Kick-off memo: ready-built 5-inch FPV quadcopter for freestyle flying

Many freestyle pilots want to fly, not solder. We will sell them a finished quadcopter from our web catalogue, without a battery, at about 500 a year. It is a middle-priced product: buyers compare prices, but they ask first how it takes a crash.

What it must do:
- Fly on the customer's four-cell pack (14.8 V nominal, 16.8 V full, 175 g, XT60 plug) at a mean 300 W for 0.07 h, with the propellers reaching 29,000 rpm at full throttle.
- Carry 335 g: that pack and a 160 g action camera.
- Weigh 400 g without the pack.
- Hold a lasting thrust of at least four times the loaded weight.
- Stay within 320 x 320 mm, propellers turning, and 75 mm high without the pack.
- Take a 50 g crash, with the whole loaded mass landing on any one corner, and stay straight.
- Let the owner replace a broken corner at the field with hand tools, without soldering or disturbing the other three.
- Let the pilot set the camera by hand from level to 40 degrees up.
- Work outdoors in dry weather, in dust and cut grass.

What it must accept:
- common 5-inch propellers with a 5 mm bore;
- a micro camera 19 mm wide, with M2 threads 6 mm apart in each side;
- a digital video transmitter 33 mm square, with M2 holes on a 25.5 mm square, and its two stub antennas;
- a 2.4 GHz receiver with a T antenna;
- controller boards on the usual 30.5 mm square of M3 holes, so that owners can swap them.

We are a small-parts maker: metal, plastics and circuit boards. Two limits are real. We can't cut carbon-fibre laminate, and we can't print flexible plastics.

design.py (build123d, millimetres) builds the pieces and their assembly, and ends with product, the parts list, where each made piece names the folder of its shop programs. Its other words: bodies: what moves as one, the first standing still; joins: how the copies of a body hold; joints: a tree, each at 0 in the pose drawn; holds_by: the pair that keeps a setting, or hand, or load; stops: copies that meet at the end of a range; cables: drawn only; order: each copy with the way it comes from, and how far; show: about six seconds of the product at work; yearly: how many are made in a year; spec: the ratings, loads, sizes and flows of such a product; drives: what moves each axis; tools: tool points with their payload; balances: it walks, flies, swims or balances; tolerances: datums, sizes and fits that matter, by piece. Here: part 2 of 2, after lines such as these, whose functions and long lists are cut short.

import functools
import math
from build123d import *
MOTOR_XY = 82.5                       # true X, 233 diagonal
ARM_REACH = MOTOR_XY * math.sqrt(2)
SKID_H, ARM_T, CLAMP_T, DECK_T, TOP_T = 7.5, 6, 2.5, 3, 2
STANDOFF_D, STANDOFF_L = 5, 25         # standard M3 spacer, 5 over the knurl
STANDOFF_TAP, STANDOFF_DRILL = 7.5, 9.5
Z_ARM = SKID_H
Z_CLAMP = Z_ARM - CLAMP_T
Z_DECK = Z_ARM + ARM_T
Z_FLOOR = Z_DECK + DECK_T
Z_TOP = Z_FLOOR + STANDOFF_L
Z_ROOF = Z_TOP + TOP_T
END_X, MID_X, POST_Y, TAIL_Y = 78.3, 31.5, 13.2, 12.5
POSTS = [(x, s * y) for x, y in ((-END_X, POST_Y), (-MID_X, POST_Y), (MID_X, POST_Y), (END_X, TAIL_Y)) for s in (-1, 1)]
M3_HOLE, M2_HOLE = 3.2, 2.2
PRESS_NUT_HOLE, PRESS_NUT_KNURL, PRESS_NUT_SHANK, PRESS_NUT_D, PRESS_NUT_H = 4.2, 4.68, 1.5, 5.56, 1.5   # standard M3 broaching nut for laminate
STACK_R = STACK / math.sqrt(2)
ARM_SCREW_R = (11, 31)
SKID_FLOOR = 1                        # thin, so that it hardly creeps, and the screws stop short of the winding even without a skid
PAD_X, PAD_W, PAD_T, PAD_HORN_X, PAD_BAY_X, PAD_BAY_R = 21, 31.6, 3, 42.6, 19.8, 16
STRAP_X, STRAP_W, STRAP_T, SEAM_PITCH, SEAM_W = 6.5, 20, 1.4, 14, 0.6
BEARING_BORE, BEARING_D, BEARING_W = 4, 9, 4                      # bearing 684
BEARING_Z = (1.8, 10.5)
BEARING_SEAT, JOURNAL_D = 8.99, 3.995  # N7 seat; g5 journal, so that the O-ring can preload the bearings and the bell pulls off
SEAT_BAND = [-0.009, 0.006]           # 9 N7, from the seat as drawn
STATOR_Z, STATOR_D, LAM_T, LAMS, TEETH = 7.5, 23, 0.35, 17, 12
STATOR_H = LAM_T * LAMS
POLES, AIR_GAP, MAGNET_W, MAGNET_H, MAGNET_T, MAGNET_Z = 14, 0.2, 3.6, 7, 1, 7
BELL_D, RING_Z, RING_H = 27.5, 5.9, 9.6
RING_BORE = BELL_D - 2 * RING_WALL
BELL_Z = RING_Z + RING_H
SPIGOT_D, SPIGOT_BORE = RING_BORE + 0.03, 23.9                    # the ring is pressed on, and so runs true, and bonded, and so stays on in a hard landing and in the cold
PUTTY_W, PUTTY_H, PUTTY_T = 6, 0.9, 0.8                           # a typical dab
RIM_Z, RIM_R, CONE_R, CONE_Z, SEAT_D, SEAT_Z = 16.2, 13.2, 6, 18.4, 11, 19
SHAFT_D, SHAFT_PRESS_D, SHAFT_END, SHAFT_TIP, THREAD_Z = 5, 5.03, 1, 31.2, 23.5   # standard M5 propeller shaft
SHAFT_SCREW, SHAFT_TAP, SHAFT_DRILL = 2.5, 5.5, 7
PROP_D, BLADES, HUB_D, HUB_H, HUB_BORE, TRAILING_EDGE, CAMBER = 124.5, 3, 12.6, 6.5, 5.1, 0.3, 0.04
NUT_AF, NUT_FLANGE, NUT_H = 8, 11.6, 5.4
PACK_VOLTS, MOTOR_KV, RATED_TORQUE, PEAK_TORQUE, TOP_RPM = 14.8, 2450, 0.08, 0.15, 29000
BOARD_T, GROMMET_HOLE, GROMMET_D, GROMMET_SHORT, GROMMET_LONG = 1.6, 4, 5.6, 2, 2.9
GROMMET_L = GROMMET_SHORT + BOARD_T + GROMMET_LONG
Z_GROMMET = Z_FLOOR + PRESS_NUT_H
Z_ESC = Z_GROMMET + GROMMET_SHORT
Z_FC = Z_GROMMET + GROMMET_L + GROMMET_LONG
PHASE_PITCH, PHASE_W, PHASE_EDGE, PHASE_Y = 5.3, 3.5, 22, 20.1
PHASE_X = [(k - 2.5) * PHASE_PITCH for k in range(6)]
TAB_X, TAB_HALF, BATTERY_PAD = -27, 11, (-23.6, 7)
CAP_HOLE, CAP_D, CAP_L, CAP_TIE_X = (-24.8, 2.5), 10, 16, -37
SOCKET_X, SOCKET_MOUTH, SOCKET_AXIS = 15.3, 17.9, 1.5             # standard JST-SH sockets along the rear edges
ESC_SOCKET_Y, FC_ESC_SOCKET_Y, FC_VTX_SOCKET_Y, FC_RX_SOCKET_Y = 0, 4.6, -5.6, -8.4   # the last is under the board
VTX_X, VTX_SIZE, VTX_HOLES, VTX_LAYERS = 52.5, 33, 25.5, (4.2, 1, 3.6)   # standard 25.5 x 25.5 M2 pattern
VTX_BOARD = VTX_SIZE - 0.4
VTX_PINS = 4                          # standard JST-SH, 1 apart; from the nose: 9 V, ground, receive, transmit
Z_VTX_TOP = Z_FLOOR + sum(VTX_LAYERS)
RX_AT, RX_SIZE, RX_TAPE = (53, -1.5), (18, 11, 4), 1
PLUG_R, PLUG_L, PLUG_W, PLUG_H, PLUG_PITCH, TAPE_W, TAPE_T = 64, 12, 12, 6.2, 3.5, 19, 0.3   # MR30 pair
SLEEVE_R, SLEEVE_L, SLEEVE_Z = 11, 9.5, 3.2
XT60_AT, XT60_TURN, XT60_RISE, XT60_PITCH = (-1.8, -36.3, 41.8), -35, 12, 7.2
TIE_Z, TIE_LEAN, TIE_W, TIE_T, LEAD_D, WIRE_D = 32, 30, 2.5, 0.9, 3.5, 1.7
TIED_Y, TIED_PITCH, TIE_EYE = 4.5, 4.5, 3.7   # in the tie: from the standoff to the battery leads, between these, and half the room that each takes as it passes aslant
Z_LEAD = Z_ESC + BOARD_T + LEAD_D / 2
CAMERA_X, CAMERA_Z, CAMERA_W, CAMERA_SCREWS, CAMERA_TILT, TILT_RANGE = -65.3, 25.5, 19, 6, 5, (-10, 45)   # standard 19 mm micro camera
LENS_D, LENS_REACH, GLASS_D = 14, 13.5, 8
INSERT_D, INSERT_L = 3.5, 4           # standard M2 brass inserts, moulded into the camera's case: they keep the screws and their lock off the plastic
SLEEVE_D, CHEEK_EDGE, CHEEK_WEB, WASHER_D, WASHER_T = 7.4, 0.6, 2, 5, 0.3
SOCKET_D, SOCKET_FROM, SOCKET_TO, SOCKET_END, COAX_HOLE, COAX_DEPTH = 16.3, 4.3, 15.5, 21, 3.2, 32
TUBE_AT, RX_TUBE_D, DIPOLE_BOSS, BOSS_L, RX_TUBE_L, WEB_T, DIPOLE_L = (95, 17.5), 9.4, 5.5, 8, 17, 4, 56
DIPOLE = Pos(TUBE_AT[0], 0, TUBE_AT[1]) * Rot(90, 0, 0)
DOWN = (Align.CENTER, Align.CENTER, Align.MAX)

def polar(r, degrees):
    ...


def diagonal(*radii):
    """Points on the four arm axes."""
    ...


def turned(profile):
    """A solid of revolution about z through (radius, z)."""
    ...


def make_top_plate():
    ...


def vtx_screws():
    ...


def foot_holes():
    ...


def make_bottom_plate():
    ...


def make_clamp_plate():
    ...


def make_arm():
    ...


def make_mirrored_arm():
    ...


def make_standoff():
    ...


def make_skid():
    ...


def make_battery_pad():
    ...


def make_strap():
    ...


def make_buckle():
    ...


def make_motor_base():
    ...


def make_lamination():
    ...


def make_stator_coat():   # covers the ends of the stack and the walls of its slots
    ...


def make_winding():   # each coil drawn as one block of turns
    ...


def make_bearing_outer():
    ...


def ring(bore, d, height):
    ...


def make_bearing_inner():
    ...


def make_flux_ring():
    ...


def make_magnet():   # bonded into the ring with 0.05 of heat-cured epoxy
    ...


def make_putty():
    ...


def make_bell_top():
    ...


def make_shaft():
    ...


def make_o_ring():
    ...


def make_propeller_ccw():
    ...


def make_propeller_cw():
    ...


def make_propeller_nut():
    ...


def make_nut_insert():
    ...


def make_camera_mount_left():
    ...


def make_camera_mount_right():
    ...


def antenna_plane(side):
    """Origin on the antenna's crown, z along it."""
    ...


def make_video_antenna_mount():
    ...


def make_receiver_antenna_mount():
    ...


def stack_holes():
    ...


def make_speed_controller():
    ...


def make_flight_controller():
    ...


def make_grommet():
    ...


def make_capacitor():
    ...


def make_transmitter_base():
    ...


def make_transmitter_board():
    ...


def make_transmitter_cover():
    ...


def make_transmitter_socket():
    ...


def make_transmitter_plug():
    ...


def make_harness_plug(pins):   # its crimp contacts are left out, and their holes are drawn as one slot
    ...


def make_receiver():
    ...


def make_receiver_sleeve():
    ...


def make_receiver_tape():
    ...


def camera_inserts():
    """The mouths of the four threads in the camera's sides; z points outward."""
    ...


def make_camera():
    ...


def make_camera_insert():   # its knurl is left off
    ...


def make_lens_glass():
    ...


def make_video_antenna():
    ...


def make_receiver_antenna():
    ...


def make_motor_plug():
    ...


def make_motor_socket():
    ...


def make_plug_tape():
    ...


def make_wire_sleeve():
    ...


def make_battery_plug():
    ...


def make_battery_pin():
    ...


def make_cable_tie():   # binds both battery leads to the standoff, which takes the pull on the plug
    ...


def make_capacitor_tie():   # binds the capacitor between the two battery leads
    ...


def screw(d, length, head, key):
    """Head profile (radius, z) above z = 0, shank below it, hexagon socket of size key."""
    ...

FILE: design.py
def make_button_screw(length):
    return screw(3, length, [(2.85, 0), (2.85, 0.9, 0.8), (1.4, 1.65)], 2)


def make_shaft_screw():
    return screw(SHAFT_SCREW, 5, [(2.35, 0), (2.35, 0.75, 0.7), (1.1, 1.4)], 1.5)


def make_cap_screw(length):
    return screw(2, length, [(1.9, 0), (1.9, 2, 0.2)], 1.5)


def make_pan_screw(length):
    with BuildPart() as p:
        add(turned([(0, -length), (0.75, -length), (1, 0.25 - length), (1, 0), (2, 0), (2, 1.6, 0.9), (0, 1.6)]))
        with Locations((0, 0, 1.6)), PolarLocations(0, 2, 0, 180):
            Box(2, 0.5, 1, align=DOWN, mode=Mode.SUBTRACT)
    return p.part


def hex_nut(d, flats, height, collar=0):
    with BuildPart() as p:
        with BuildSketch():
            RegularPolygon(flats / 2, 6, major_radius=False)
        extrude(amount=height)
        if collar:
            add(turned([(0, height), (flats / 2 - 0.15, height), (flats / 2 - 0.15, height + collar, 0.5), (0, height + collar)]))
        Hole(d / 2)
    return p.part


def make_press_nut():   # the knurl's teeth cut their own way into the laminate, and only their roots are drawn
    shank = PRESS_NUT_HOLE / 2 + 0.04
    return turned([(1.5, -PRESS_NUT_SHANK), (shank - 0.2, -PRESS_NUT_SHANK), (shank, 0.3 - PRESS_NUT_SHANK), (shank, 0), (PRESS_NUT_D / 2, 0), (PRESS_NUT_D / 2, PRESS_NUT_H), (1.5, PRESS_NUT_H)])


# ================================================================ places
# name, side along x, side along y, hand (1 counter-clockwise), angle of the first blade, angle of the first spoke
ROTORS = [("front left", -1, -1, 1, 53.6, -6), ("front right", -1, 1, -1, -168.5, -11), ("rear right", 1, 1, 1, -19.3, -12), ("rear left", 1, -1, -1, -102.6, -30)]
FLIP = Rot(180, 0, 0)
ARMS = [Pos(0, 0, Z_DECK) * Rot(0, 0, math.degrees(math.atan2(b, a))) for _, a, b, *_ in ROTORS]   # on the arm's top face, x outward
MOTORS = [arm * Pos(ARM_REACH, 0, 0) for arm in ARMS]
BELLS = [Pos(a * MOTOR_XY, b * MOTOR_XY, Z_DECK) * Rot(0, 0, spoke) for _, a, b, _, _, spoke in ROTORS]
PUTTY_SEATS = [Pos(RING_BORE / 2, 0, RING_Z + 0.1), Rot(0, 0, 180) * Pos(SPIGOT_BORE / 2, 0, BELL_Z - PUTTY_H)]   # the two balancing planes: the ring's skirt and the bell top's spigot
PROPS = [Pos(a * MOTOR_XY, b * MOTOR_XY, Z_DECK + SEAT_Z) * Rot(0, 0, blade) for _, a, b, _, blade, _ in ROTORS]
CAMERA = Pos(CAMERA_X, 0, CAMERA_Z) * Rot(0, CAMERA_TILT, 0)
CAMERA_SEATS = [CAMERA * at * Pos(0, 0, CHEEK_WEB) for at in camera_inserts()]
STACK_PLUGS = [Pos(SOCKET_MOUTH, y, z + BOARD_T + SOCKET_AXIS) for y, z in ((ESC_SOCKET_Y, Z_ESC), (FC_ESC_SOCKET_Y, Z_FC))]
HARNESS_PLUGS = [Pos(SOCKET_MOUTH, FC_VTX_SOCKET_Y, Z_FC + BOARD_T + SOCKET_AXIS), Pos(SOCKET_MOUTH, FC_RX_SOCKET_Y, Z_FC - SOCKET_AXIS) * FLIP]
XT60 = Pos(XT60_AT) * Rot(0, 0, XT60_TURN) * Rot(0, -XT60_RISE, 0)
TIE = Pos(-MID_X, -POST_Y, TIE_Z) * Rot(0, TIE_LEAN, 0)
VTX_SOCKET = Pos(VTX_X, 2.5 - VTX_SIZE / 2, Z_VTX_TOP - VTX_LAYERS[2])
RECEIVER = Pos(*RX_AT, Z_VTX_TOP + RX_TAPE + RX_SIZE[2] / 2)

if __name__ == "__main__":
    arm, standoff, skid, base, lamination, winding = make_arm(), make_standoff(), make_skid(), make_motor_base(), make_lamination(), make_winding()
    outer, inner, flux_ring, magnet, bell_top, shaft = make_bearing_outer(), make_bearing_inner(), make_flux_ring(), make_magnet(), make_bell_top(), make_shaft()
    o_ring, washer, shaft_screw, nut, insert = make_o_ring(), ring(2.7, 6, 0.5), make_shaft_screw(), make_propeller_nut(), make_nut_insert()
    ccw, cw, grommet, press_nut, antenna, pin = make_propeller_ccw(), make_propeller_cw(), make_grommet(), make_press_nut(), make_video_antenna(), make_battery_pin()
    plug, socket, tape, sleeve = make_motor_plug(), make_motor_socket(), make_plug_tape(), make_wire_sleeve()
    mirrored_arm, coat, putty, camera_insert = make_mirrored_arm(), make_stator_coat(), make_putty(), make_camera_insert()
    m3 = {length: make_button_screw(length) for length in (8, 10, 14, 30)}
    m2_cap, m2_pan, m2_nut, lock_nut = make_cap_screw(5), make_pan_screw(14), hex_nut(2, 4, 1.6), hex_nut(3, 5.5, 2.4, 1.6)
    m2_washer, stack_plug, harness_plug = ring(M2_HOLE, WASHER_D, WASHER_T), make_harness_plug(8), make_harness_plug(4)
    assembly = Compound(children=[
        Pos(0, 0, Z_DECK) * make_bottom_plate(),  # Bottom plate-1
        Pos(0, 0, Z_ARM) * FLIP * make_clamp_plate(),  # Clamp plate-1
        Pos(0, 0, Z_TOP) * make_top_plate(),  # Top plate-1
        *[at * Pos(0, 0, -ARM_T) * arm for at in ARMS[1::2]],  # Arm
        *[at * Pos(0, 0, -ARM_T) * mirrored_arm for at in ARMS[0::2]],  # Mirrored arm
        *[Pos(x, y, Z_FLOOR) * press_nut for x, y in diagonal(*ARM_SCREW_R, STACK_R)],  # Press nut
        *[Pos(x, y, Z_CLAMP) * FLIP * m3[14] for x, y in diagonal(*ARM_SCREW_R)],  # Arm screw, thread lock
        *[Pos(x, y, Z_CLAMP) * FLIP * m3[30] for x, y in stack_holes()],  # Stack screw, thread lock
        *[Pos(x, y, Z_FLOOR) * standoff for x, y in POSTS],  # Standoff
        *[at * m3[8] for z, turn in ((Z_DECK, FLIP), (Z_ROOF, Rot())) for at in [Pos(x, y, z) * turn for x, y in POSTS]],  # Standoff screw, thread lock
        *[at * Pos(0, 0, -Z_DECK) * skid for at in MOTORS],  # Skid
        *[at * Pos(x, y, -ARM_T - SKID_FLOOR) * FLIP * m3[10] for at in MOTORS for x, y in foot_holes()],  # Motor screw, thread lock
        *[at * base for at in MOTORS],  # Motor base
        *[at * Pos(0, 0, STATOR_Z + k * LAM_T) * lamination for at in MOTORS for k in range(LAMS)],  # Stator lamination
        *[at * Pos(0, 0, STATOR_Z + STATOR_H / 2) * coat for at in MOTORS],  # Stator insulation
        *[at * Pos(0, 0, STATOR_Z + STATOR_H / 2) * winding for at in MOTORS],  # Stator winding
        *[at * Pos(0, 0, z) * outer for at in MOTORS for z in BEARING_Z],  # Bearing outer ring
        *[at * Pos(0, 0, z) * inner for at in MOTORS for z in BEARING_Z],  # Bearing inner ring
        *[at * shaft for at in BELLS],  # Rotor shaft
        *[at * bell_top for at in BELLS],  # Bell top
        *[at * Pos(0, 0, RING_Z) * flux_ring for at in BELLS],  # Rotor flux ring
        *[at * Rot(0, 0, k * 360 / POLES) * Pos(0, 0, MAGNET_Z) * magnet for at in BELLS for k in range(POLES)],  # Rotor magnet
        *[at * seat * putty for at in BELLS for seat in PUTTY_SEATS],  # Balancing putty
        *[at * Pos(0, 0, (SHAFT_END + BEARING_Z[0]) / 2) * o_ring for at in BELLS],  # Preload O-ring
        *[at * Pos(0, 0, SHAFT_END - 0.5) * washer for at in BELLS],  # Shaft washer
        *[at * Pos(0, 0, SHAFT_END - 0.5) * FLIP * shaft_screw for at in BELLS],  # Shaft screw, thread lock
        *[at * ccw for at in PROPS[0::2]],  # Propeller CCW
        *[at * cw for at in PROPS[1::2]],  # Propeller CW
        *[at * Pos(0, 0, HUB_H) * nut for at in PROPS],  # Propeller lock nut
        *[at * Pos(0, 0, HUB_H + NUT_H - 1.2) * insert for at in PROPS],  # Lock nut insert
        *[at * Pos(-SLEEVE_R, 0, SLEEVE_Z) * sleeve for at in MOTORS],  # Wire sleeve
        *[at * Pos(PLUG_R, 0, PLUG_H / 2) * plug for at in ARMS],  # Motor plug
        *[at * Pos(PLUG_R, 0, PLUG_H / 2) * Rot(0, 0, 180) * socket for at in ARMS],  # Motor socket
        *[at * tape for at in ARMS],  # Plug tape
        Pos(0, 0, Z_ESC) * make_speed_controller(),  # Speed controller board-1
        Pos(0, 0, Z_FC) * make_flight_controller(),  # Flight controller board-1
        *[Pos(x, y, Z_GROMMET) * at * grommet for at in (Pos(), Pos(0, 0, 2 * GROMMET_L) * FLIP) for x, y in stack_holes()],  # Grommet
        *[Pos(x, y, Z_GROMMET + 2 * GROMMET_L) * lock_nut for x, y in stack_holes()],  # Stack lock nut
        *[at * stack_plug for at in STACK_PLUGS],  # Stack plug
        *[at * harness_plug for at in HARNESS_PLUGS],  # Harness plug
        make_capacitor(),  # Capacitor-1
        Pos(CAP_TIE_X, 0, Z_LEAD) * make_capacitor_tie(),  # Capacitor tie-1
        XT60 * make_battery_plug(),  # Battery plug-1
        *[XT60 * Pos(0, 0, s * XT60_PITCH / 2) * Rot(0, 90, 0) * pin for s in (-1, 1)],  # Battery plug pin
        TIE * make_cable_tie(),  # Cable tie-1
        Pos(VTX_X, 0, Z_FLOOR) * make_transmitter_base(),  # Transmitter base-1
        Pos(VTX_X, 0, Z_FLOOR + VTX_LAYERS[0]) * make_transmitter_board(),  # Transmitter board-1
        Pos(VTX_X, 0, Z_VTX_TOP - VTX_LAYERS[2]) * make_transmitter_cover(),  # Transmitter cover-1
        VTX_SOCKET * make_transmitter_socket(),  # Transmitter socket-1
        VTX_SOCKET * Pos(0, -2.3, 1.65) * make_transmitter_plug(),  # Transmitter plug-1
        *[Pos(x, y, Z_VTX_TOP) * m2_pan for x, y in vtx_screws()],  # Transmitter screw, thread lock
        *[Pos(x, y, Z_DECK) * FLIP * m2_nut for x, y in vtx_screws()],  # Transmitter nut
        Pos(*RX_AT, Z_VTX_TOP) * make_receiver_tape(),  # Receiver tape-1
        RECEIVER * make_receiver(),  # Receiver-1
        RECEIVER * make_receiver_sleeve(),  # Receiver sleeve-1
        make_camera_mount_left(),  # Camera mount left-1
        make_camera_mount_right(),  # Camera mount right-1

        CAMERA * make_camera(),  # Camera-1
        CAMERA * Pos(1.5 - LENS_REACH, 0, CAMERA_SCREWS / 2) * Rot(0, -90, 0) * make_lens_glass(),  # Lens glass-1
        *[CAMERA * at * camera_insert for at in camera_inserts()],  # Camera insert
        *[at * m2_washer for at in CAMERA_SEATS],  # Camera washer
        *[at * Pos(0, 0, WASHER_T) * m2_cap for at in CAMERA_SEATS],  # Camera screw, thread lock
        make_receiver_antenna_mount(),  # Receiver antenna mount-1
        make_video_antenna_mount(),  # Video antenna mount-1
        *[antenna_plane(s).location * antenna for s in (-1, 1)],  # Video antenna
        DIPOLE * make_receiver_antenna(),  # Receiver antenna-1
        Pos(PAD_X, 0, Z_ROOF) * make_battery_pad(),  # Battery pad-1
        Pos(STRAP_X, 0, 0) * make_strap(),  # Battery strap-1
        Pos(STRAP_X, 0, 0) * make_buckle(),  # Strap buckle-1
    ])


# ================================================================ wiring
INSULATION = {"black": "#1c1b1e", "red": "#e5231b", "white": "#e8e8ee", "green": "#0aa583", "blue": "#6f8fd0", "yellow": "#e3c325"}
TWIST, TWIST_STEPS = 1215, 15


def wire(d, colour, *points, last="frame"):
    """A lead through points; it leaves each along the line from the point before to the one after."""
    p = [Vector(q) for q in points]
    ways = [(p[min(k + 1, len(p) - 1)] - p[max(k - 1, 0)]).normalized() for k in range(len(p))]
    return {"d": d, "finish": INSULATION[colour] + " plastic", "through": [[last if k == len(p) - 1 else "frame", [round(v, 2) for v in q], [round(v, 3) for v in w]] for k, (q, w) in enumerate(zip(p, ways))]}


def on(place, *point):
    return (place * Pos(*point)).position


def motor_wires():
    """Three phases from each winding to its plug, and from the socket to the speed controller."""
    for arm, motor, (_, a, b, *_) in zip(ARMS, MOTORS, ROTORS):
        for k in (-1, 0, 1):
            y, pin, mid = k * WIRE_D, k * PLUG_PITCH, PLUG_H / 2
            yield wire(WIRE_D, "black", on(motor, -7.6, y, 6), on(motor, -9.2, y, 3.9), on(motor, -12, y, SLEEVE_Z), on(motor, -16, y, SLEEVE_Z), on(motor, -SLEEVE_R - SLEEVE_L, y, SLEEVE_Z),
                       on(motor, -29, k * 2.4, 4.6 - 1.6 * abs(k)), on(arm, PLUG_R + PLUG_L + 4, pin, mid), on(arm, PLUG_R + PLUG_L, pin, mid))
            pad, across = PHASE_X[4 - k], a * b * pin
            yield wire(WIRE_D, "black", on(arm, PLUG_R - PLUG_L, across, mid), on(arm, PLUG_R - PLUG_L - 4, across, mid + 0.3), (a * (21 - 4 * k), b * (29 + 1.8 * k), 19.4 - 0.8 * k),
                       (a * (pad + 3), b * (26.5 + k), 21 - 0.5 * k), (a * pad, b * (PHASE_EDGE + 0.5), Z_ESC + BOARD_T + 0.9), (a * pad, b * (PHASE_Y - 0.8), Z_ESC + BOARD_T + 0.85))


def battery_leads():
    (x, y), z, low, high = BATTERY_PAD, Z_LEAD, -XT60_PITCH / 2, XT60_PITCH / 2
    run = lambda side: [(u, side * y, z) for u in (x, -30, CAP_TIE_X, -41)]
    yield wire(LEAD_D, "red", *run(1), (-48, 4.6, 22.3), (-52, -2.5, 21), (-50.2, -9.6, 21.2), (-44, -12.6, 23.6), (-37.5, -10.8, 28.3), on(TIE, 0, TIED_Y, 0), (-25, -12, 35), (-20, -20.5, 35.5), on(XT60, -9, 0, low), on(XT60, -3, 0, low))
    yield wire(LEAD_D, "black", *run(-1), (-49, -9, 24.8), (-50.7, -11.5, 30.8), (-46, -12, 34.7), (-39, -10, 33.2), on(TIE, -TIED_PITCH, TIED_Y, 0), (-27, -10.4, 38.4), (-22.4, -17.6, 39.7),
               (-20, -21, 41), on(XT60, -9, 0, high), on(XT60, -3, 0, high))


def through_plug(plug, y):
    """From the socket's pad out through the plug."""
    return [on(plug, -4.6, y, 0.5 - SOCKET_AXIS), on(plug, -2.8, y, -0.1), on(plug, -1.5, y, 0), on(plug, 1, y, 0), on(plug, 2.5, y, 0)]


def harnesses():
    (low, high), (video, radio) = STACK_PLUGS, HARNESS_PLUGS
    middle = (low.position + high.position) / 2
    for k, colour in enumerate(("red", "black", "yellow", "green", "white", "white", "blue", "blue")):
        y = k - 3.5
        yield wire(0.7, colour, *through_plug(low, y), on(low, 5.4, y + 0.7, 1.1), middle + (6.6, y, 0), on(high, 5.4, y - 0.7, -1.1), *through_plug(high, y)[::-1])
    core = Edge.make_spline([Vector(p) for p in ((25, -5.8, 31), (33, -7.3, 34.6), (41, -10.8, 37.2), (46, -14.5, 35.5), (47.8, -17.8, 31.5), (48.4, -21.2, 27.5), (50.2, -23, 24.7))])
    for k, colour in enumerate(("red", "white", "green", "blue")):
        y, twisted = k - 1.5, []
        for n in range(TWIST_STEPS + 1):
            along_core, (u, v) = core % (n / TWIST_STEPS), polar(0.7, (180, 90, 270, 0)[k] + TWIST * n / TWIST_STEPS)
            side = Vector(0, 0, 1).cross(along_core).normalized()
            twisted.append(core @ (n / TWIST_STEPS) + side * u + along_core.cross(side) * v)
        yield wire(0.9, colour, *through_plug(video, y), *twisted, *[on(VTX_SOCKET, y, v, 1.65) for v in (-6.5, -4.8, -2, 0.5)], on(VTX_SOCKET, y, 3.6, 0.3))
    for k, colour in enumerate(("red", "black", "yellow", "white")):
        y = k - 1.5
        yield wire(0.7, colour, *through_plug(radio, -y), (27, y - 7, 26.6), (35, y - 3, 29), on(RECEIVER, -11, y, 0.9), on(RECEIVER, -6.5, y, 0.85))


def coaxial_leads():
    edge, z = VTX_BOARD / 2, Z_FLOOR + VTX_LAYERS[0] + VTX_LAYERS[1] / 2
    yield wire(1.6, "black", (VTX_X - edge, 7, z), (32, 7.6, z + 1.2), (28.6, 8.8, 27), (26.4, 9.8, 32), (21, 9.6, 35.4), (10, 9, 36), (-15, 9, 36), (-30, 8, 37), (-46, 7.5, 35), (-52, 3, 31), on(CAMERA, 7, 0, 3), last="camera")
    for s in (-1, 1):
        end = antenna_plane(s).location
        yield wire(1.8, "black", on(end, 0, 0, -SOCKET_END), on(end, 0, 0, -25), (82.5, s * 1.2, 31), (78, s * 2.5, 25), (73, s * 3, z), (VTX_X + edge, s * 3, z))
    x, z = TUBE_AT
    yield wire(1.1, "black", (x - 1.4, 0, z + 2.3), (x - 4, 0, z + 6.4), (86, -3, 28), (78, -5, 30.5), (68, -3, 30.2), on(RECEIVER, 10, 0, 1), on(RECEIVER, 6.5, 1.5, 1))


# ================================================================ assembly order
def copies(name, first, last=None):
    """Name-first to Name-last; with one number, Name-1 to Name-first."""
    return [f"{name}-{k}" for k in (range(1, first + 1) if last is None else range(first, last + 1))]


def share(name, n, each):
    """The copies of a piece that belong to the n-th rotor or side."""
    return copies(name, (n - 1) * each + 1, n * each)


def put(names, way=None, travel=30, **more):
    step = {"put": [names] if isinstance(names, str) else names, **more}
    return {**step, "from": [round(v, 4) for v in way], "travel": travel} if way else step


ABOVE, BELOW = (0, 0, 1), (0, 0, -1)


def motor_steps(n):
    low, high = 2 * n - 1, 2 * n
    # The laminations are threaded on a mandrel whose key enters their notches, baked into one stack, coated with epoxy and wound, all before they meet the base.
    stator = [*[put(name, ABOVE, 15) for name in share("Stator lamination", n, LAMS)], put(f"Stator insulation-{n}", in_place="poured"), put(f"Stator winding-{n}", in_place="wound")]
    # The flux ring is pressed onto the degreased spigot wet with high-strength retaining compound for interference fits, good to 150 C.
    # Once its glue has cured, the bell is spun on its journal and balanced in two planes with putty, to ISO 21940 G6.3: 0.03 g mm at 29,000 rpm.
    rotor = [put(f"Bell top-{n}"), put(f"Rotor shaft-{n}", BELOW), put(f"Rotor flux ring-{n}", BELOW), put(share("Rotor magnet", n, POLES), BELOW),
             *[put(name, along(BELLS[n - 1] * seat, -1, 0, 0), 4) for name, seat in zip(share("Balancing putty", n, 2), PUTTY_SEATS)]]
    return {"group": f"motor {n}", "steps": [
        put(f"Motor base-{n}"), put([f"Bearing outer ring-{low}", f"Bearing inner ring-{low}"], BELOW), put([f"Bearing outer ring-{high}", f"Bearing inner ring-{high}"], ABOVE),
        {"group": f"stator {n}", "steps": stator}, put(f"@stator {n}", ABOVE),
        {"group": f"bell {n}", "steps": rotor}, put(f"@bell {n}", ABOVE), put(f"Preload O-ring-{n}", BELOW), put(f"Shaft washer-{n}", BELOW), put(f"Shaft screw, thread lock-{n}", BELOW)]}


def along(place, *way):
    return tuple(on(place, *way) - place.position)


def board_steps(name, board, grommets):
    return {"group": name, "steps": [put(board), put(grommets, ABOVE, 10)]}


FOUR = (1, 2, 3, 4)
ARM_COPIES = ["Mirrored arm-1", "Arm-1", "Mirrored arm-2", "Arm-2"]
CAMERA_COPIES = ["Camera-1", "Lens glass-1", *copies("Camera insert", 4)]
ORDER = [
    put("Bottom plate-1"), put(copies("Press nut", 12), ABOVE), *[put(name, BELOW) for name in ARM_COPIES], put("Clamp plate-1", BELOW),
    put(copies("Arm screw, thread lock", 8), BELOW), put(copies("Stack screw, thread lock", 4), BELOW, 40),
    put(copies("Standoff", 8), ABOVE), put(copies("Standoff screw, thread lock", 8), BELOW),
    *[step for n in FOUR for step in (motor_steps(n), put(f"@motor {n}", ABOVE))],
    put(copies("Skid", 4), BELOW), put(copies("Motor screw, thread lock", 16), BELOW),   # tightened to 0.3 N m
    board_steps("speed controller", "Speed controller board-1", copies("Grommet", 4)), put("@speed controller", ABOVE), put("Capacitor-1", ABOVE), put("Capacitor tie-1", in_place="tied"),
    board_steps("flight controller", "Flight controller board-1", copies("Grommet", 5, 8)), put("@flight controller", ABOVE), put(copies("Stack lock nut", 4), ABOVE),
    put(copies("Stack plug", 2) + copies("Harness plug", 2), (1, 0, 0), 6),
    put(["Battery plug-1", *copies("Battery plug pin", 2)], along(XT60, 1, 0, 0)), put("Cable tie-1", in_place="tied"),
    *[put(f"Wire sleeve-{n}", along(ARMS[n - 1], -1, 0, 0), 10) for n in FOUR], put(copies("Motor socket", 4), ABOVE),
    *[put(f"Motor plug-{n}", along(ARMS[n - 1], 1, 0, 0), 6) for n in FOUR], put(copies("Plug tape", 4), in_place="wound"),
    put(["Transmitter base-1", "Transmitter board-1", "Transmitter cover-1", "Transmitter socket-1"], ABOVE), put(copies("Transmitter screw, thread lock", 4), ABOVE),
    put(copies("Transmitter nut", 4), BELOW), put("Transmitter plug-1", (0, -1, 0), 10), put("Receiver tape-1", ABOVE), put(["Receiver-1", "Receiver sleeve-1"], ABOVE),
    {"group": "camera", "steps": [put(CAMERA_COPIES), put("Camera mount left-1", (0, -1, 0)), put("Camera mount right-1", (0, 1, 0)),
                                  *[put(share(name, n, 2), (0, s, 0)) for n, s in ((1, -1), (2, 1)) for name in ("Camera washer", "Camera screw, thread lock")]]}, put("@camera", ABOVE),
    put("Receiver antenna mount-1", ABOVE), put("Receiver antenna-1", (0, 1, 0), 45), put("Video antenna mount-1", ABOVE),
    *[put(f"Video antenna-{n}", antenna_plane(s).z_dir) for n, s in ((1, -1), (2, 1))],
    {"group": "top deck", "steps": [put("Top plate-1"), put("Battery pad-1", ABOVE), put(["Battery strap-1", "Strap buckle-1"], (-1, 0, 0), 110)]},
    put("@top deck", ABOVE), put(copies("Standoff screw, thread lock", 9, 16), ABOVE),
    put(copies("Propeller CCW", 2) + copies("Propeller CW", 2), ABOVE), *[put([f"Propeller lock nut-{n}", f"Lock nut insert-{n}"], ABOVE) for n in FOUR]]


def thread(male, d, pitch, start, end):
    return {"male": male, "d": d, "pitch": pitch, "from": list(start), "to": list(end)}


def made(folder, material, finish, **more):
    return {"folder": folder, "material": material, "finish": finish, **more}


def bought(name, material, finish, grams, **more):
    return {"bought": name, "material": material, "finish": finish, "grams": grams, **more}


def rotor_copies(n):
    singles = ("Rotor shaft", "Bell top", "Rotor flux ring", "Preload O-ring", "Shaft washer", "Shaft screw, thread lock", "Propeller lock nut", "Lock nut insert")
    return [*[f"{name}-{n}" for name in singles], *share("Rotor magnet", n, POLES), *share("Balancing putty", n, 2), *share("Bearing inner ring", n, 2), f"Propeller {'CCW' if n % 2 else 'CW'}-{(n + 1) // 2}"]


def motor_joins(n):
    base, shaft, flux_ring, top, coat = [f"{name}-{n}" for name in ("Motor base", "Rotor shaft", "Rotor flux ring", "Bell top", "Stator insulation")]
    stack = share("Stator lamination", n, LAMS)
    return [*[[name, base, "press"] for name in share("Bearing outer ring", n, 2)], *[[name, base, "glue"] for name in stack], *[[*pair, "glue"] for pair in zip(stack[1:], stack)],
            [coat, stack[-1], "glue"], [f"Stator winding-{n}", coat, "glue"], [shaft, top, "press"], [flux_ring, top, "press"], [flux_ring, top, "glue"],
            *[[name, flux_ring, "glue"] for name in share("Rotor magnet", n, POLES)], *[[*pair, "glue"] for pair in zip(share("Balancing putty", n, 2), (flux_ring, top))],
            [f"Motor plug-{n}", f"Motor socket-{n}", "press"], [f"Plug tape-{n}", ARM_COPIES[n - 1], "glue"], [f"Plug tape-{n}", f"Motor socket-{n}", "glue"]]


LAMINATE = "FR4"
ARM_ALLOY = "aluminium 7075-T6"
FLEX = "TPU"                   # 95 Shore A; moulded
NYLON = "PA12"                 # sintered; no mould here draws cores from two splayed sockets
BLACK_STEEL, BLACK_ANODISED, CARBON_LOOK, ARM_LOOK, SMOKE = "blackened steel", "#18181a anodised", "#242325 plastic", "#242325 anodised", "#76737a smoked translucent plastic"
TRANSMITTER = "digital video transmitter 5.8 GHz, 6 to 25 V, 33 x 33"
RADIO, CAMERA_UNIT, LOCK_NUT = "radio receiver 2.4 GHz 5 V in shrink sleeve", "micro FPV camera 19 mm, 160 degrees, with brass M2 inserts", "flanged nylon-insert lock nut M5, low"
XT60_PLUG, STRAP = "battery plug XT60 male, 60 A", "hook-and-loop battery strap 20 x 200 with buckle"

product = {
    "name": "5-inch FPV freestyle quadcopter",
    "yearly": 500,
    "pieces": {
        "Bottom plate": made("bottom_plate", LAMINATE, CARBON_LOOK),
        "Clamp plate": made("clamp_plate", LAMINATE, CARBON_LOOK),
        "Top plate": made("top_plate", LAMINATE, CARBON_LOOK),
        "Arm": made("arm", ARM_ALLOY, ARM_LOOK),
        "Mirrored arm": made("mirrored_arm", ARM_ALLOY, ARM_LOOK),
        "Skid": made("skid", "PA6-GF30", "black plastic"),
        "Motor base": made("motor_base", "aluminium 7075-T6", BLACK_ANODISED),
        "Stator lamination": made("lamination", "electrical steel M270-35A", "dark grey steel"),
        "Rotor shaft": made("rotor_shaft", "stainless steel 420", "stainless steel",
                            threads=[thread(True, SHAFT_D, 0.8, (0, 0, SHAFT_TIP), (0, 0, THREAD_Z)), thread(False, SHAFT_SCREW, 0.45, (0, 0, SHAFT_END), (0, 0, SHAFT_END + SHAFT_TAP))]),
        "Bell top": made("bell_top", "aluminium 7075-T6", "#10b5b0 anodised aluminium"),
        "Rotor flux ring": made("flux_ring", "free-cutting steel 11SMnPb30", "#38373a paint"),
        "Propeller CCW": made("propeller_ccw", "PC", SMOKE),
        "Propeller CW": made("propeller_cw", "PC", SMOKE),
        "Camera mount left": made("camera_mount_left", FLEX, "black plastic"),
        "Camera mount right": made("camera_mount_right", FLEX, "black plastic"),
        "Video antenna mount": made("video_antenna_mount", NYLON, "black plastic"),
        "Receiver antenna mount": made("receiver_antenna_mount", FLEX, "black plastic"),
        "Battery pad": made("battery_pad", "rubber EPDM", "#2c2b2f rubber"),
        "Speed controller board": made("speed_controller", "FR4", "black"),
        "Flight controller board": made("flight_controller", "FR4", "black"),
        "Press nut": bought(f"broaching nut KF2-M3 for laminate, knurled shank {PRESS_NUT_KNURL} for a {PRESS_NUT_HOLE} hole", "steel", "zinc steel", 0.28,
                            threads=[thread(False, 3, 0.5, (0, 0, -PRESS_NUT_SHANK), (0, 0, PRESS_NUT_H))]),
        "Standoff": bought("knurled aluminium spacer, 25 long, 5 over the knurl, tapped M3 at both ends", "aluminium", "#0aa3d2 anodised aluminium", 0.95,
                           threads=[thread(False, 3, 0.5, (0, 0, z), (0, 0, abs(z - STANDOFF_TAP))) for z in (0, STANDOFF_L)]),
        "Arm screw, thread lock": {"bought": "ISO7380 M3x14", "finish": BLACK_STEEL},
        "Stack screw, thread lock": {"bought": "ISO7380 M3x30", "finish": BLACK_STEEL},
        "Standoff screw, thread lock": {"bought": "ISO7380 M3x8", "finish": BLACK_STEEL},
        "Motor screw, thread lock": {"bought": "ISO7380 M3x10", "finish": BLACK_STEEL},
        "Shaft screw, thread lock": {"bought": "ISO7380 M2.5x5", "finish": BLACK_STEEL},
        "Transmitter screw, thread lock": {"bought": "ISO7045 M2x14", "finish": BLACK_STEEL},
        "Camera screw, thread lock": {"bought": "ISO4762 M2x5 with nylon patch", "finish": BLACK_STEEL},   # the dry patch (DIN 267-28) is its only lock: it bears in the brass insert and lets the tilt be reset
        "Camera washer": {"bought": "ISO7089 M2", "finish": BLACK_STEEL},
        "Transmitter nut": {"bought": "ISO4032 M2", "finish": BLACK_STEEL},
        "Stack lock nut": {"bought": "ISO10511 M3", "finish": BLACK_STEEL},
        "Shaft washer": {"bought": "ISO7089 M2.5", "finish": "brass"},
        "Preload O-ring": {"bought": "ORING 4x1"},
        "Bearing outer ring": {"bought": "BEARING 684"},
        "Bearing inner ring": {"bought": "BEARING 684"},
        "Stator winding": bought("enamelled copper wire 0.6 mm, wound as 12 coils of 8 turns in delta for a brushless motor 2306 2450 KV", "copper", "copper", 6),
        "Stator insulation": bought("insulating epoxy resin powder, class F, fused on 0.15 thick", "epoxy", "#2f7d5b plastic", 0.2),
        "Balancing putty": bought("two-part epoxy balancing putty", "epoxy", "#3a6fc4 plastic", 0.01),
        "Rotor magnet": bought(f"neodymium arc magnet N52H {MAGNET_H} x {MAGNET_W} x {MAGNET_T}", "neodymium", "nickel", 0.19),
        "Propeller lock nut": bought(LOCK_NUT, "aluminium", BLACK_ANODISED, 0.6, threads=[thread(False, SHAFT_D, 0.8, (0, 0, 0), (0, 0, NUT_H - 1.2))]),
        "Lock nut insert": bought(LOCK_NUT, "PA6", "#cfd0e2 plastic", 0.02),
        "Wire sleeve": bought("heat-shrink sleeve 6 mm", "rubber", "black rubber", 0.1),
        "Motor plug": bought("motor plug MR30 male, 3 pins, 30 A", "PA6", "#6d6e78 plastic", 1.3),
        "Motor socket": bought("motor socket MR30 female, 3 pins, 30 A", "PA6", "#6d6e78 plastic", 1.3),
        "Plug tape": bought("PVC insulating tape 19 mm", "PVC", "black plastic", 0.4, flexible=True),
        "Grommet": bought("silicone soft-mount grommet M3 for a 4 mm hole", "silicone", "#9aa6bd plastic", 0.1),
        "Capacitor": bought("low-ESR electrolytic capacitor 470 uF 35 V, 10 x 16", "aluminium", "black plastic", 2),
        "Battery plug": bought(XT60_PLUG, "PA6", "black plastic", 1.3),
        "Battery plug pin": bought(XT60_PLUG, "brass", "gold", 1.2),
        "Cable tie": bought("cable tie 2.5 x 100", "PA6", "black plastic", 0.1, flexible=True),
        "Capacitor tie": bought("cable tie 2.5 x 100", "PA6", "black plastic", 0.15, flexible=True),
        "Stack plug": bought("wire plug JST-SH, 8 pins", "PA6", "white plastic", 0.1),
        "Harness plug": bought("wire plug JST-SH, 4 pins", "PA6", "white plastic", 0.05),
        "Transmitter base": bought(TRANSMITTER, "aluminium", BLACK_ANODISED, 5.5),
        "Transmitter board": bought(TRANSMITTER, "FR4", "#8f8462 plastic", 5),
        "Transmitter cover": bought(TRANSMITTER, "aluminium", BLACK_ANODISED, 5.3),
        "Transmitter socket": bought(TRANSMITTER, "PA6", "#55535c plastic", 0.2),
        "Transmitter plug": bought(f"wire plug JST-SH, {VTX_PINS} pins", "PA6", "white plastic", 0.05),
        "Receiver": bought(RADIO, "FR4", "#2b3340 plastic", 1),
        "Receiver sleeve": bought(RADIO, "PVC", "clear", 0.2),
        "Receiver tape": bought("double-sided foam tape 1 mm", "foam", "black rubber", 0.05),
        "Camera": bought(CAMERA_UNIT, "ABS", "#2e2d30 plastic", 6.5),
        "Camera insert": bought(CAMERA_UNIT, "brass", "brass", 0.22, threads=[thread(False, 2, 0.4, (0, 0, 0), (0, 0, -INSERT_L))]),
        "Lens glass": bought(CAMERA_UNIT, "glass", "#4a4840 glass", 0.2),
        "Video antenna": bought("stubby video antenna 5.8 GHz, circular polarised", "ABS", "#2e2d30 plastic", 2),
        "Receiver antenna": bought("T dipole antenna 2.4 GHz", "PVC", "black plastic", 1),
        "Battery strap": bought(STRAP, "fabric", "#232225 fabric", 5),
        "Strap buckle": bought(STRAP, "steel", "nickel", 1.6)},
    "bodies": {"frame": [], **{f"{name} rotor": rotor_copies(n) for n, (name, *_) in enumerate(ROTORS, 1)}, "camera": [*CAMERA_COPIES, *copies("Camera washer", 4), *copies("Camera screw, thread lock", 4)]},
    "joins": [*[[name, "Bottom plate-1", "press"] for name in copies("Press nut", 12)], *[join for n in FOUR for join in motor_joins(n)],
              ["Camera mount left-1", "Standoff-1", "press"], ["Camera mount right-1", "Standoff-2", "press"],
              *[["Receiver antenna mount-1", f"Standoff-{n}", "press"] for n in (7, 8)],
              *[[name, "Video antenna mount-1", "press"] for name in copies("Video antenna", 2)], ["Receiver antenna-1", "Receiver antenna mount-1", "press"],
              ["Capacitor-1", "Speed controller board-1", "solder"], ["Transmitter plug-1", "Transmitter socket-1", "press"],
              ["Receiver tape-1", "Transmitter cover-1", "glue"], ["Receiver sleeve-1", "Receiver tape-1", "glue"],
              ["Battery pad-1", "Top plate-1", "glue"], ["Battery strap-1", "Top plate-1", "linked"], ["Cable tie-1", "Standoff-3", "tie"], ["Capacitor tie-1", "Capacitor-1", "tie"]],
    "joints": [*[{"name": f"{name} rotor", "type": "hinge", "on": "frame", "moves": f"{name} rotor", "at": [a * MOTOR_XY, b * MOTOR_XY, Z_DECK + STATOR_Z], "axis": [0, 0, hand]} for name, a, b, hand, *_ in ROTORS],
               {"name": "camera tilt", "type": "hinge", "on": "frame", "moves": "camera", "at": [CAMERA_X, 0, CAMERA_Z], "axis": [0, 1, 0],
                "range": [a - CAMERA_TILT for a in TILT_RANGE], "holds_by": ["Camera screw, thread lock-1", "Camera mount left-1"]}],
    "stops": [{"joint": "camera tilt", "at": a - CAMERA_TILT, "between": ["Camera screw, thread lock-2", "Camera mount left-1"]} for a in TILT_RANGE],
    "drives": [{"joint": f"{name} rotor", "by": [f"Stator winding-{n}", f"Rotor flux ring-{n}"], "rated": RATED_TORQUE, "peak": PEAK_TORQUE, "speed": TOP_RPM * 6, "brake": False} for n, (name, *_) in enumerate(ROTORS, 1)],
    "tools": [{"on": "Battery pad-1", "at": [STRAP_X, 0, Z_ROOF + PAD_T], "payload_kg": 0.335}],
    "balances": True,
    "tolerances": {"Bell top": {"datums": [[BELL_D / 2 - 0.3, 0, BELL_Z], [SHAFT_D / 2, 0, CONE_Z]], "features": [{"at": [SPIGOT_D / 2, 0, BELL_Z - 0.5], "size": "js6", "position": 0.02}]},
                   "Motor base": {"features": [{"at": [BEARING_SEAT / 2, 0, z + BEARING_W / 2], "size": SEAT_BAND} for z in BEARING_Z]},
                   "Rotor flux ring": {"datums": [[BELL_D / 2 - 0.3, 0, RING_H]], "features": [{"at": [RING_BORE / 2, 0, RING_H - 1], "size": "H6"}]}},
    # VBAT, 14.8 V (16.8 full), from the 4S pack, which is sold apart: XT60 and two 14 AWG leads to the speed controller;
    #   about 12 A in a hover, 20 A in mean flight, 82 A at rated torque, 155 A for seconds. A suppressor and the capacitor take the spikes at the inlet.
    #   The board loses about 10 W at rated torque, 50 K in the wash of the propellers, and 32 W at the peak; each motor's processor reads the shunt and its own temperature, and cuts back: to 60 A from the pack in all, the plug's rating, after a time set by test.
    #   Each motor: its own three-phase bridge, three 20 AWG wires and an MR30 pair; 20 A at rated torque, 40 A for seconds; back voltage is its position sensor.
    #   Flight controller: 8-wire harness with VBAT (1 A at most), ground, current sense, telemetry and the four motor signals.
    # 10 V, 25 mA, on the speed controller: the four gate drivers, so that no gate sees the pack.
    # 9 V, 1 A at most, from the flight controller: video transmitter, by the twisted harness; it feeds the camera through the coaxial bundle.
    # 5 V, 0.4 A at most, from the flight controller: receiver, by its 4-wire harness, and 3.3 V for processor, inertial sensor and log memory.
    # There is no fuse or stop button: the radio's arming switch or a lost link cuts the drives, and the XT60 isolates them.
    "cables": [*battery_leads(), *motor_wires(), *harnesses(), *coaxial_leads()],
    "order": ORDER,
    "show": [{"move": {"camera tilt": 30}, "seconds": 1}, {"move": {f"{name} rotor": 360 for name, *_ in ROTORS}, "seconds": 1.5},
             {"move": {f"{name} rotor": 2880 for name, *_ in ROTORS}, "seconds": 3, "steady": True}, {"move": {"camera tilt": 0}, "seconds": 1}],
    "spec": {"grams": 400,
             "volts": PACK_VOLTS, "watts": 300, "run_hours": 0.07, "use": "outdoor", "rpm": TOP_RPM},
}
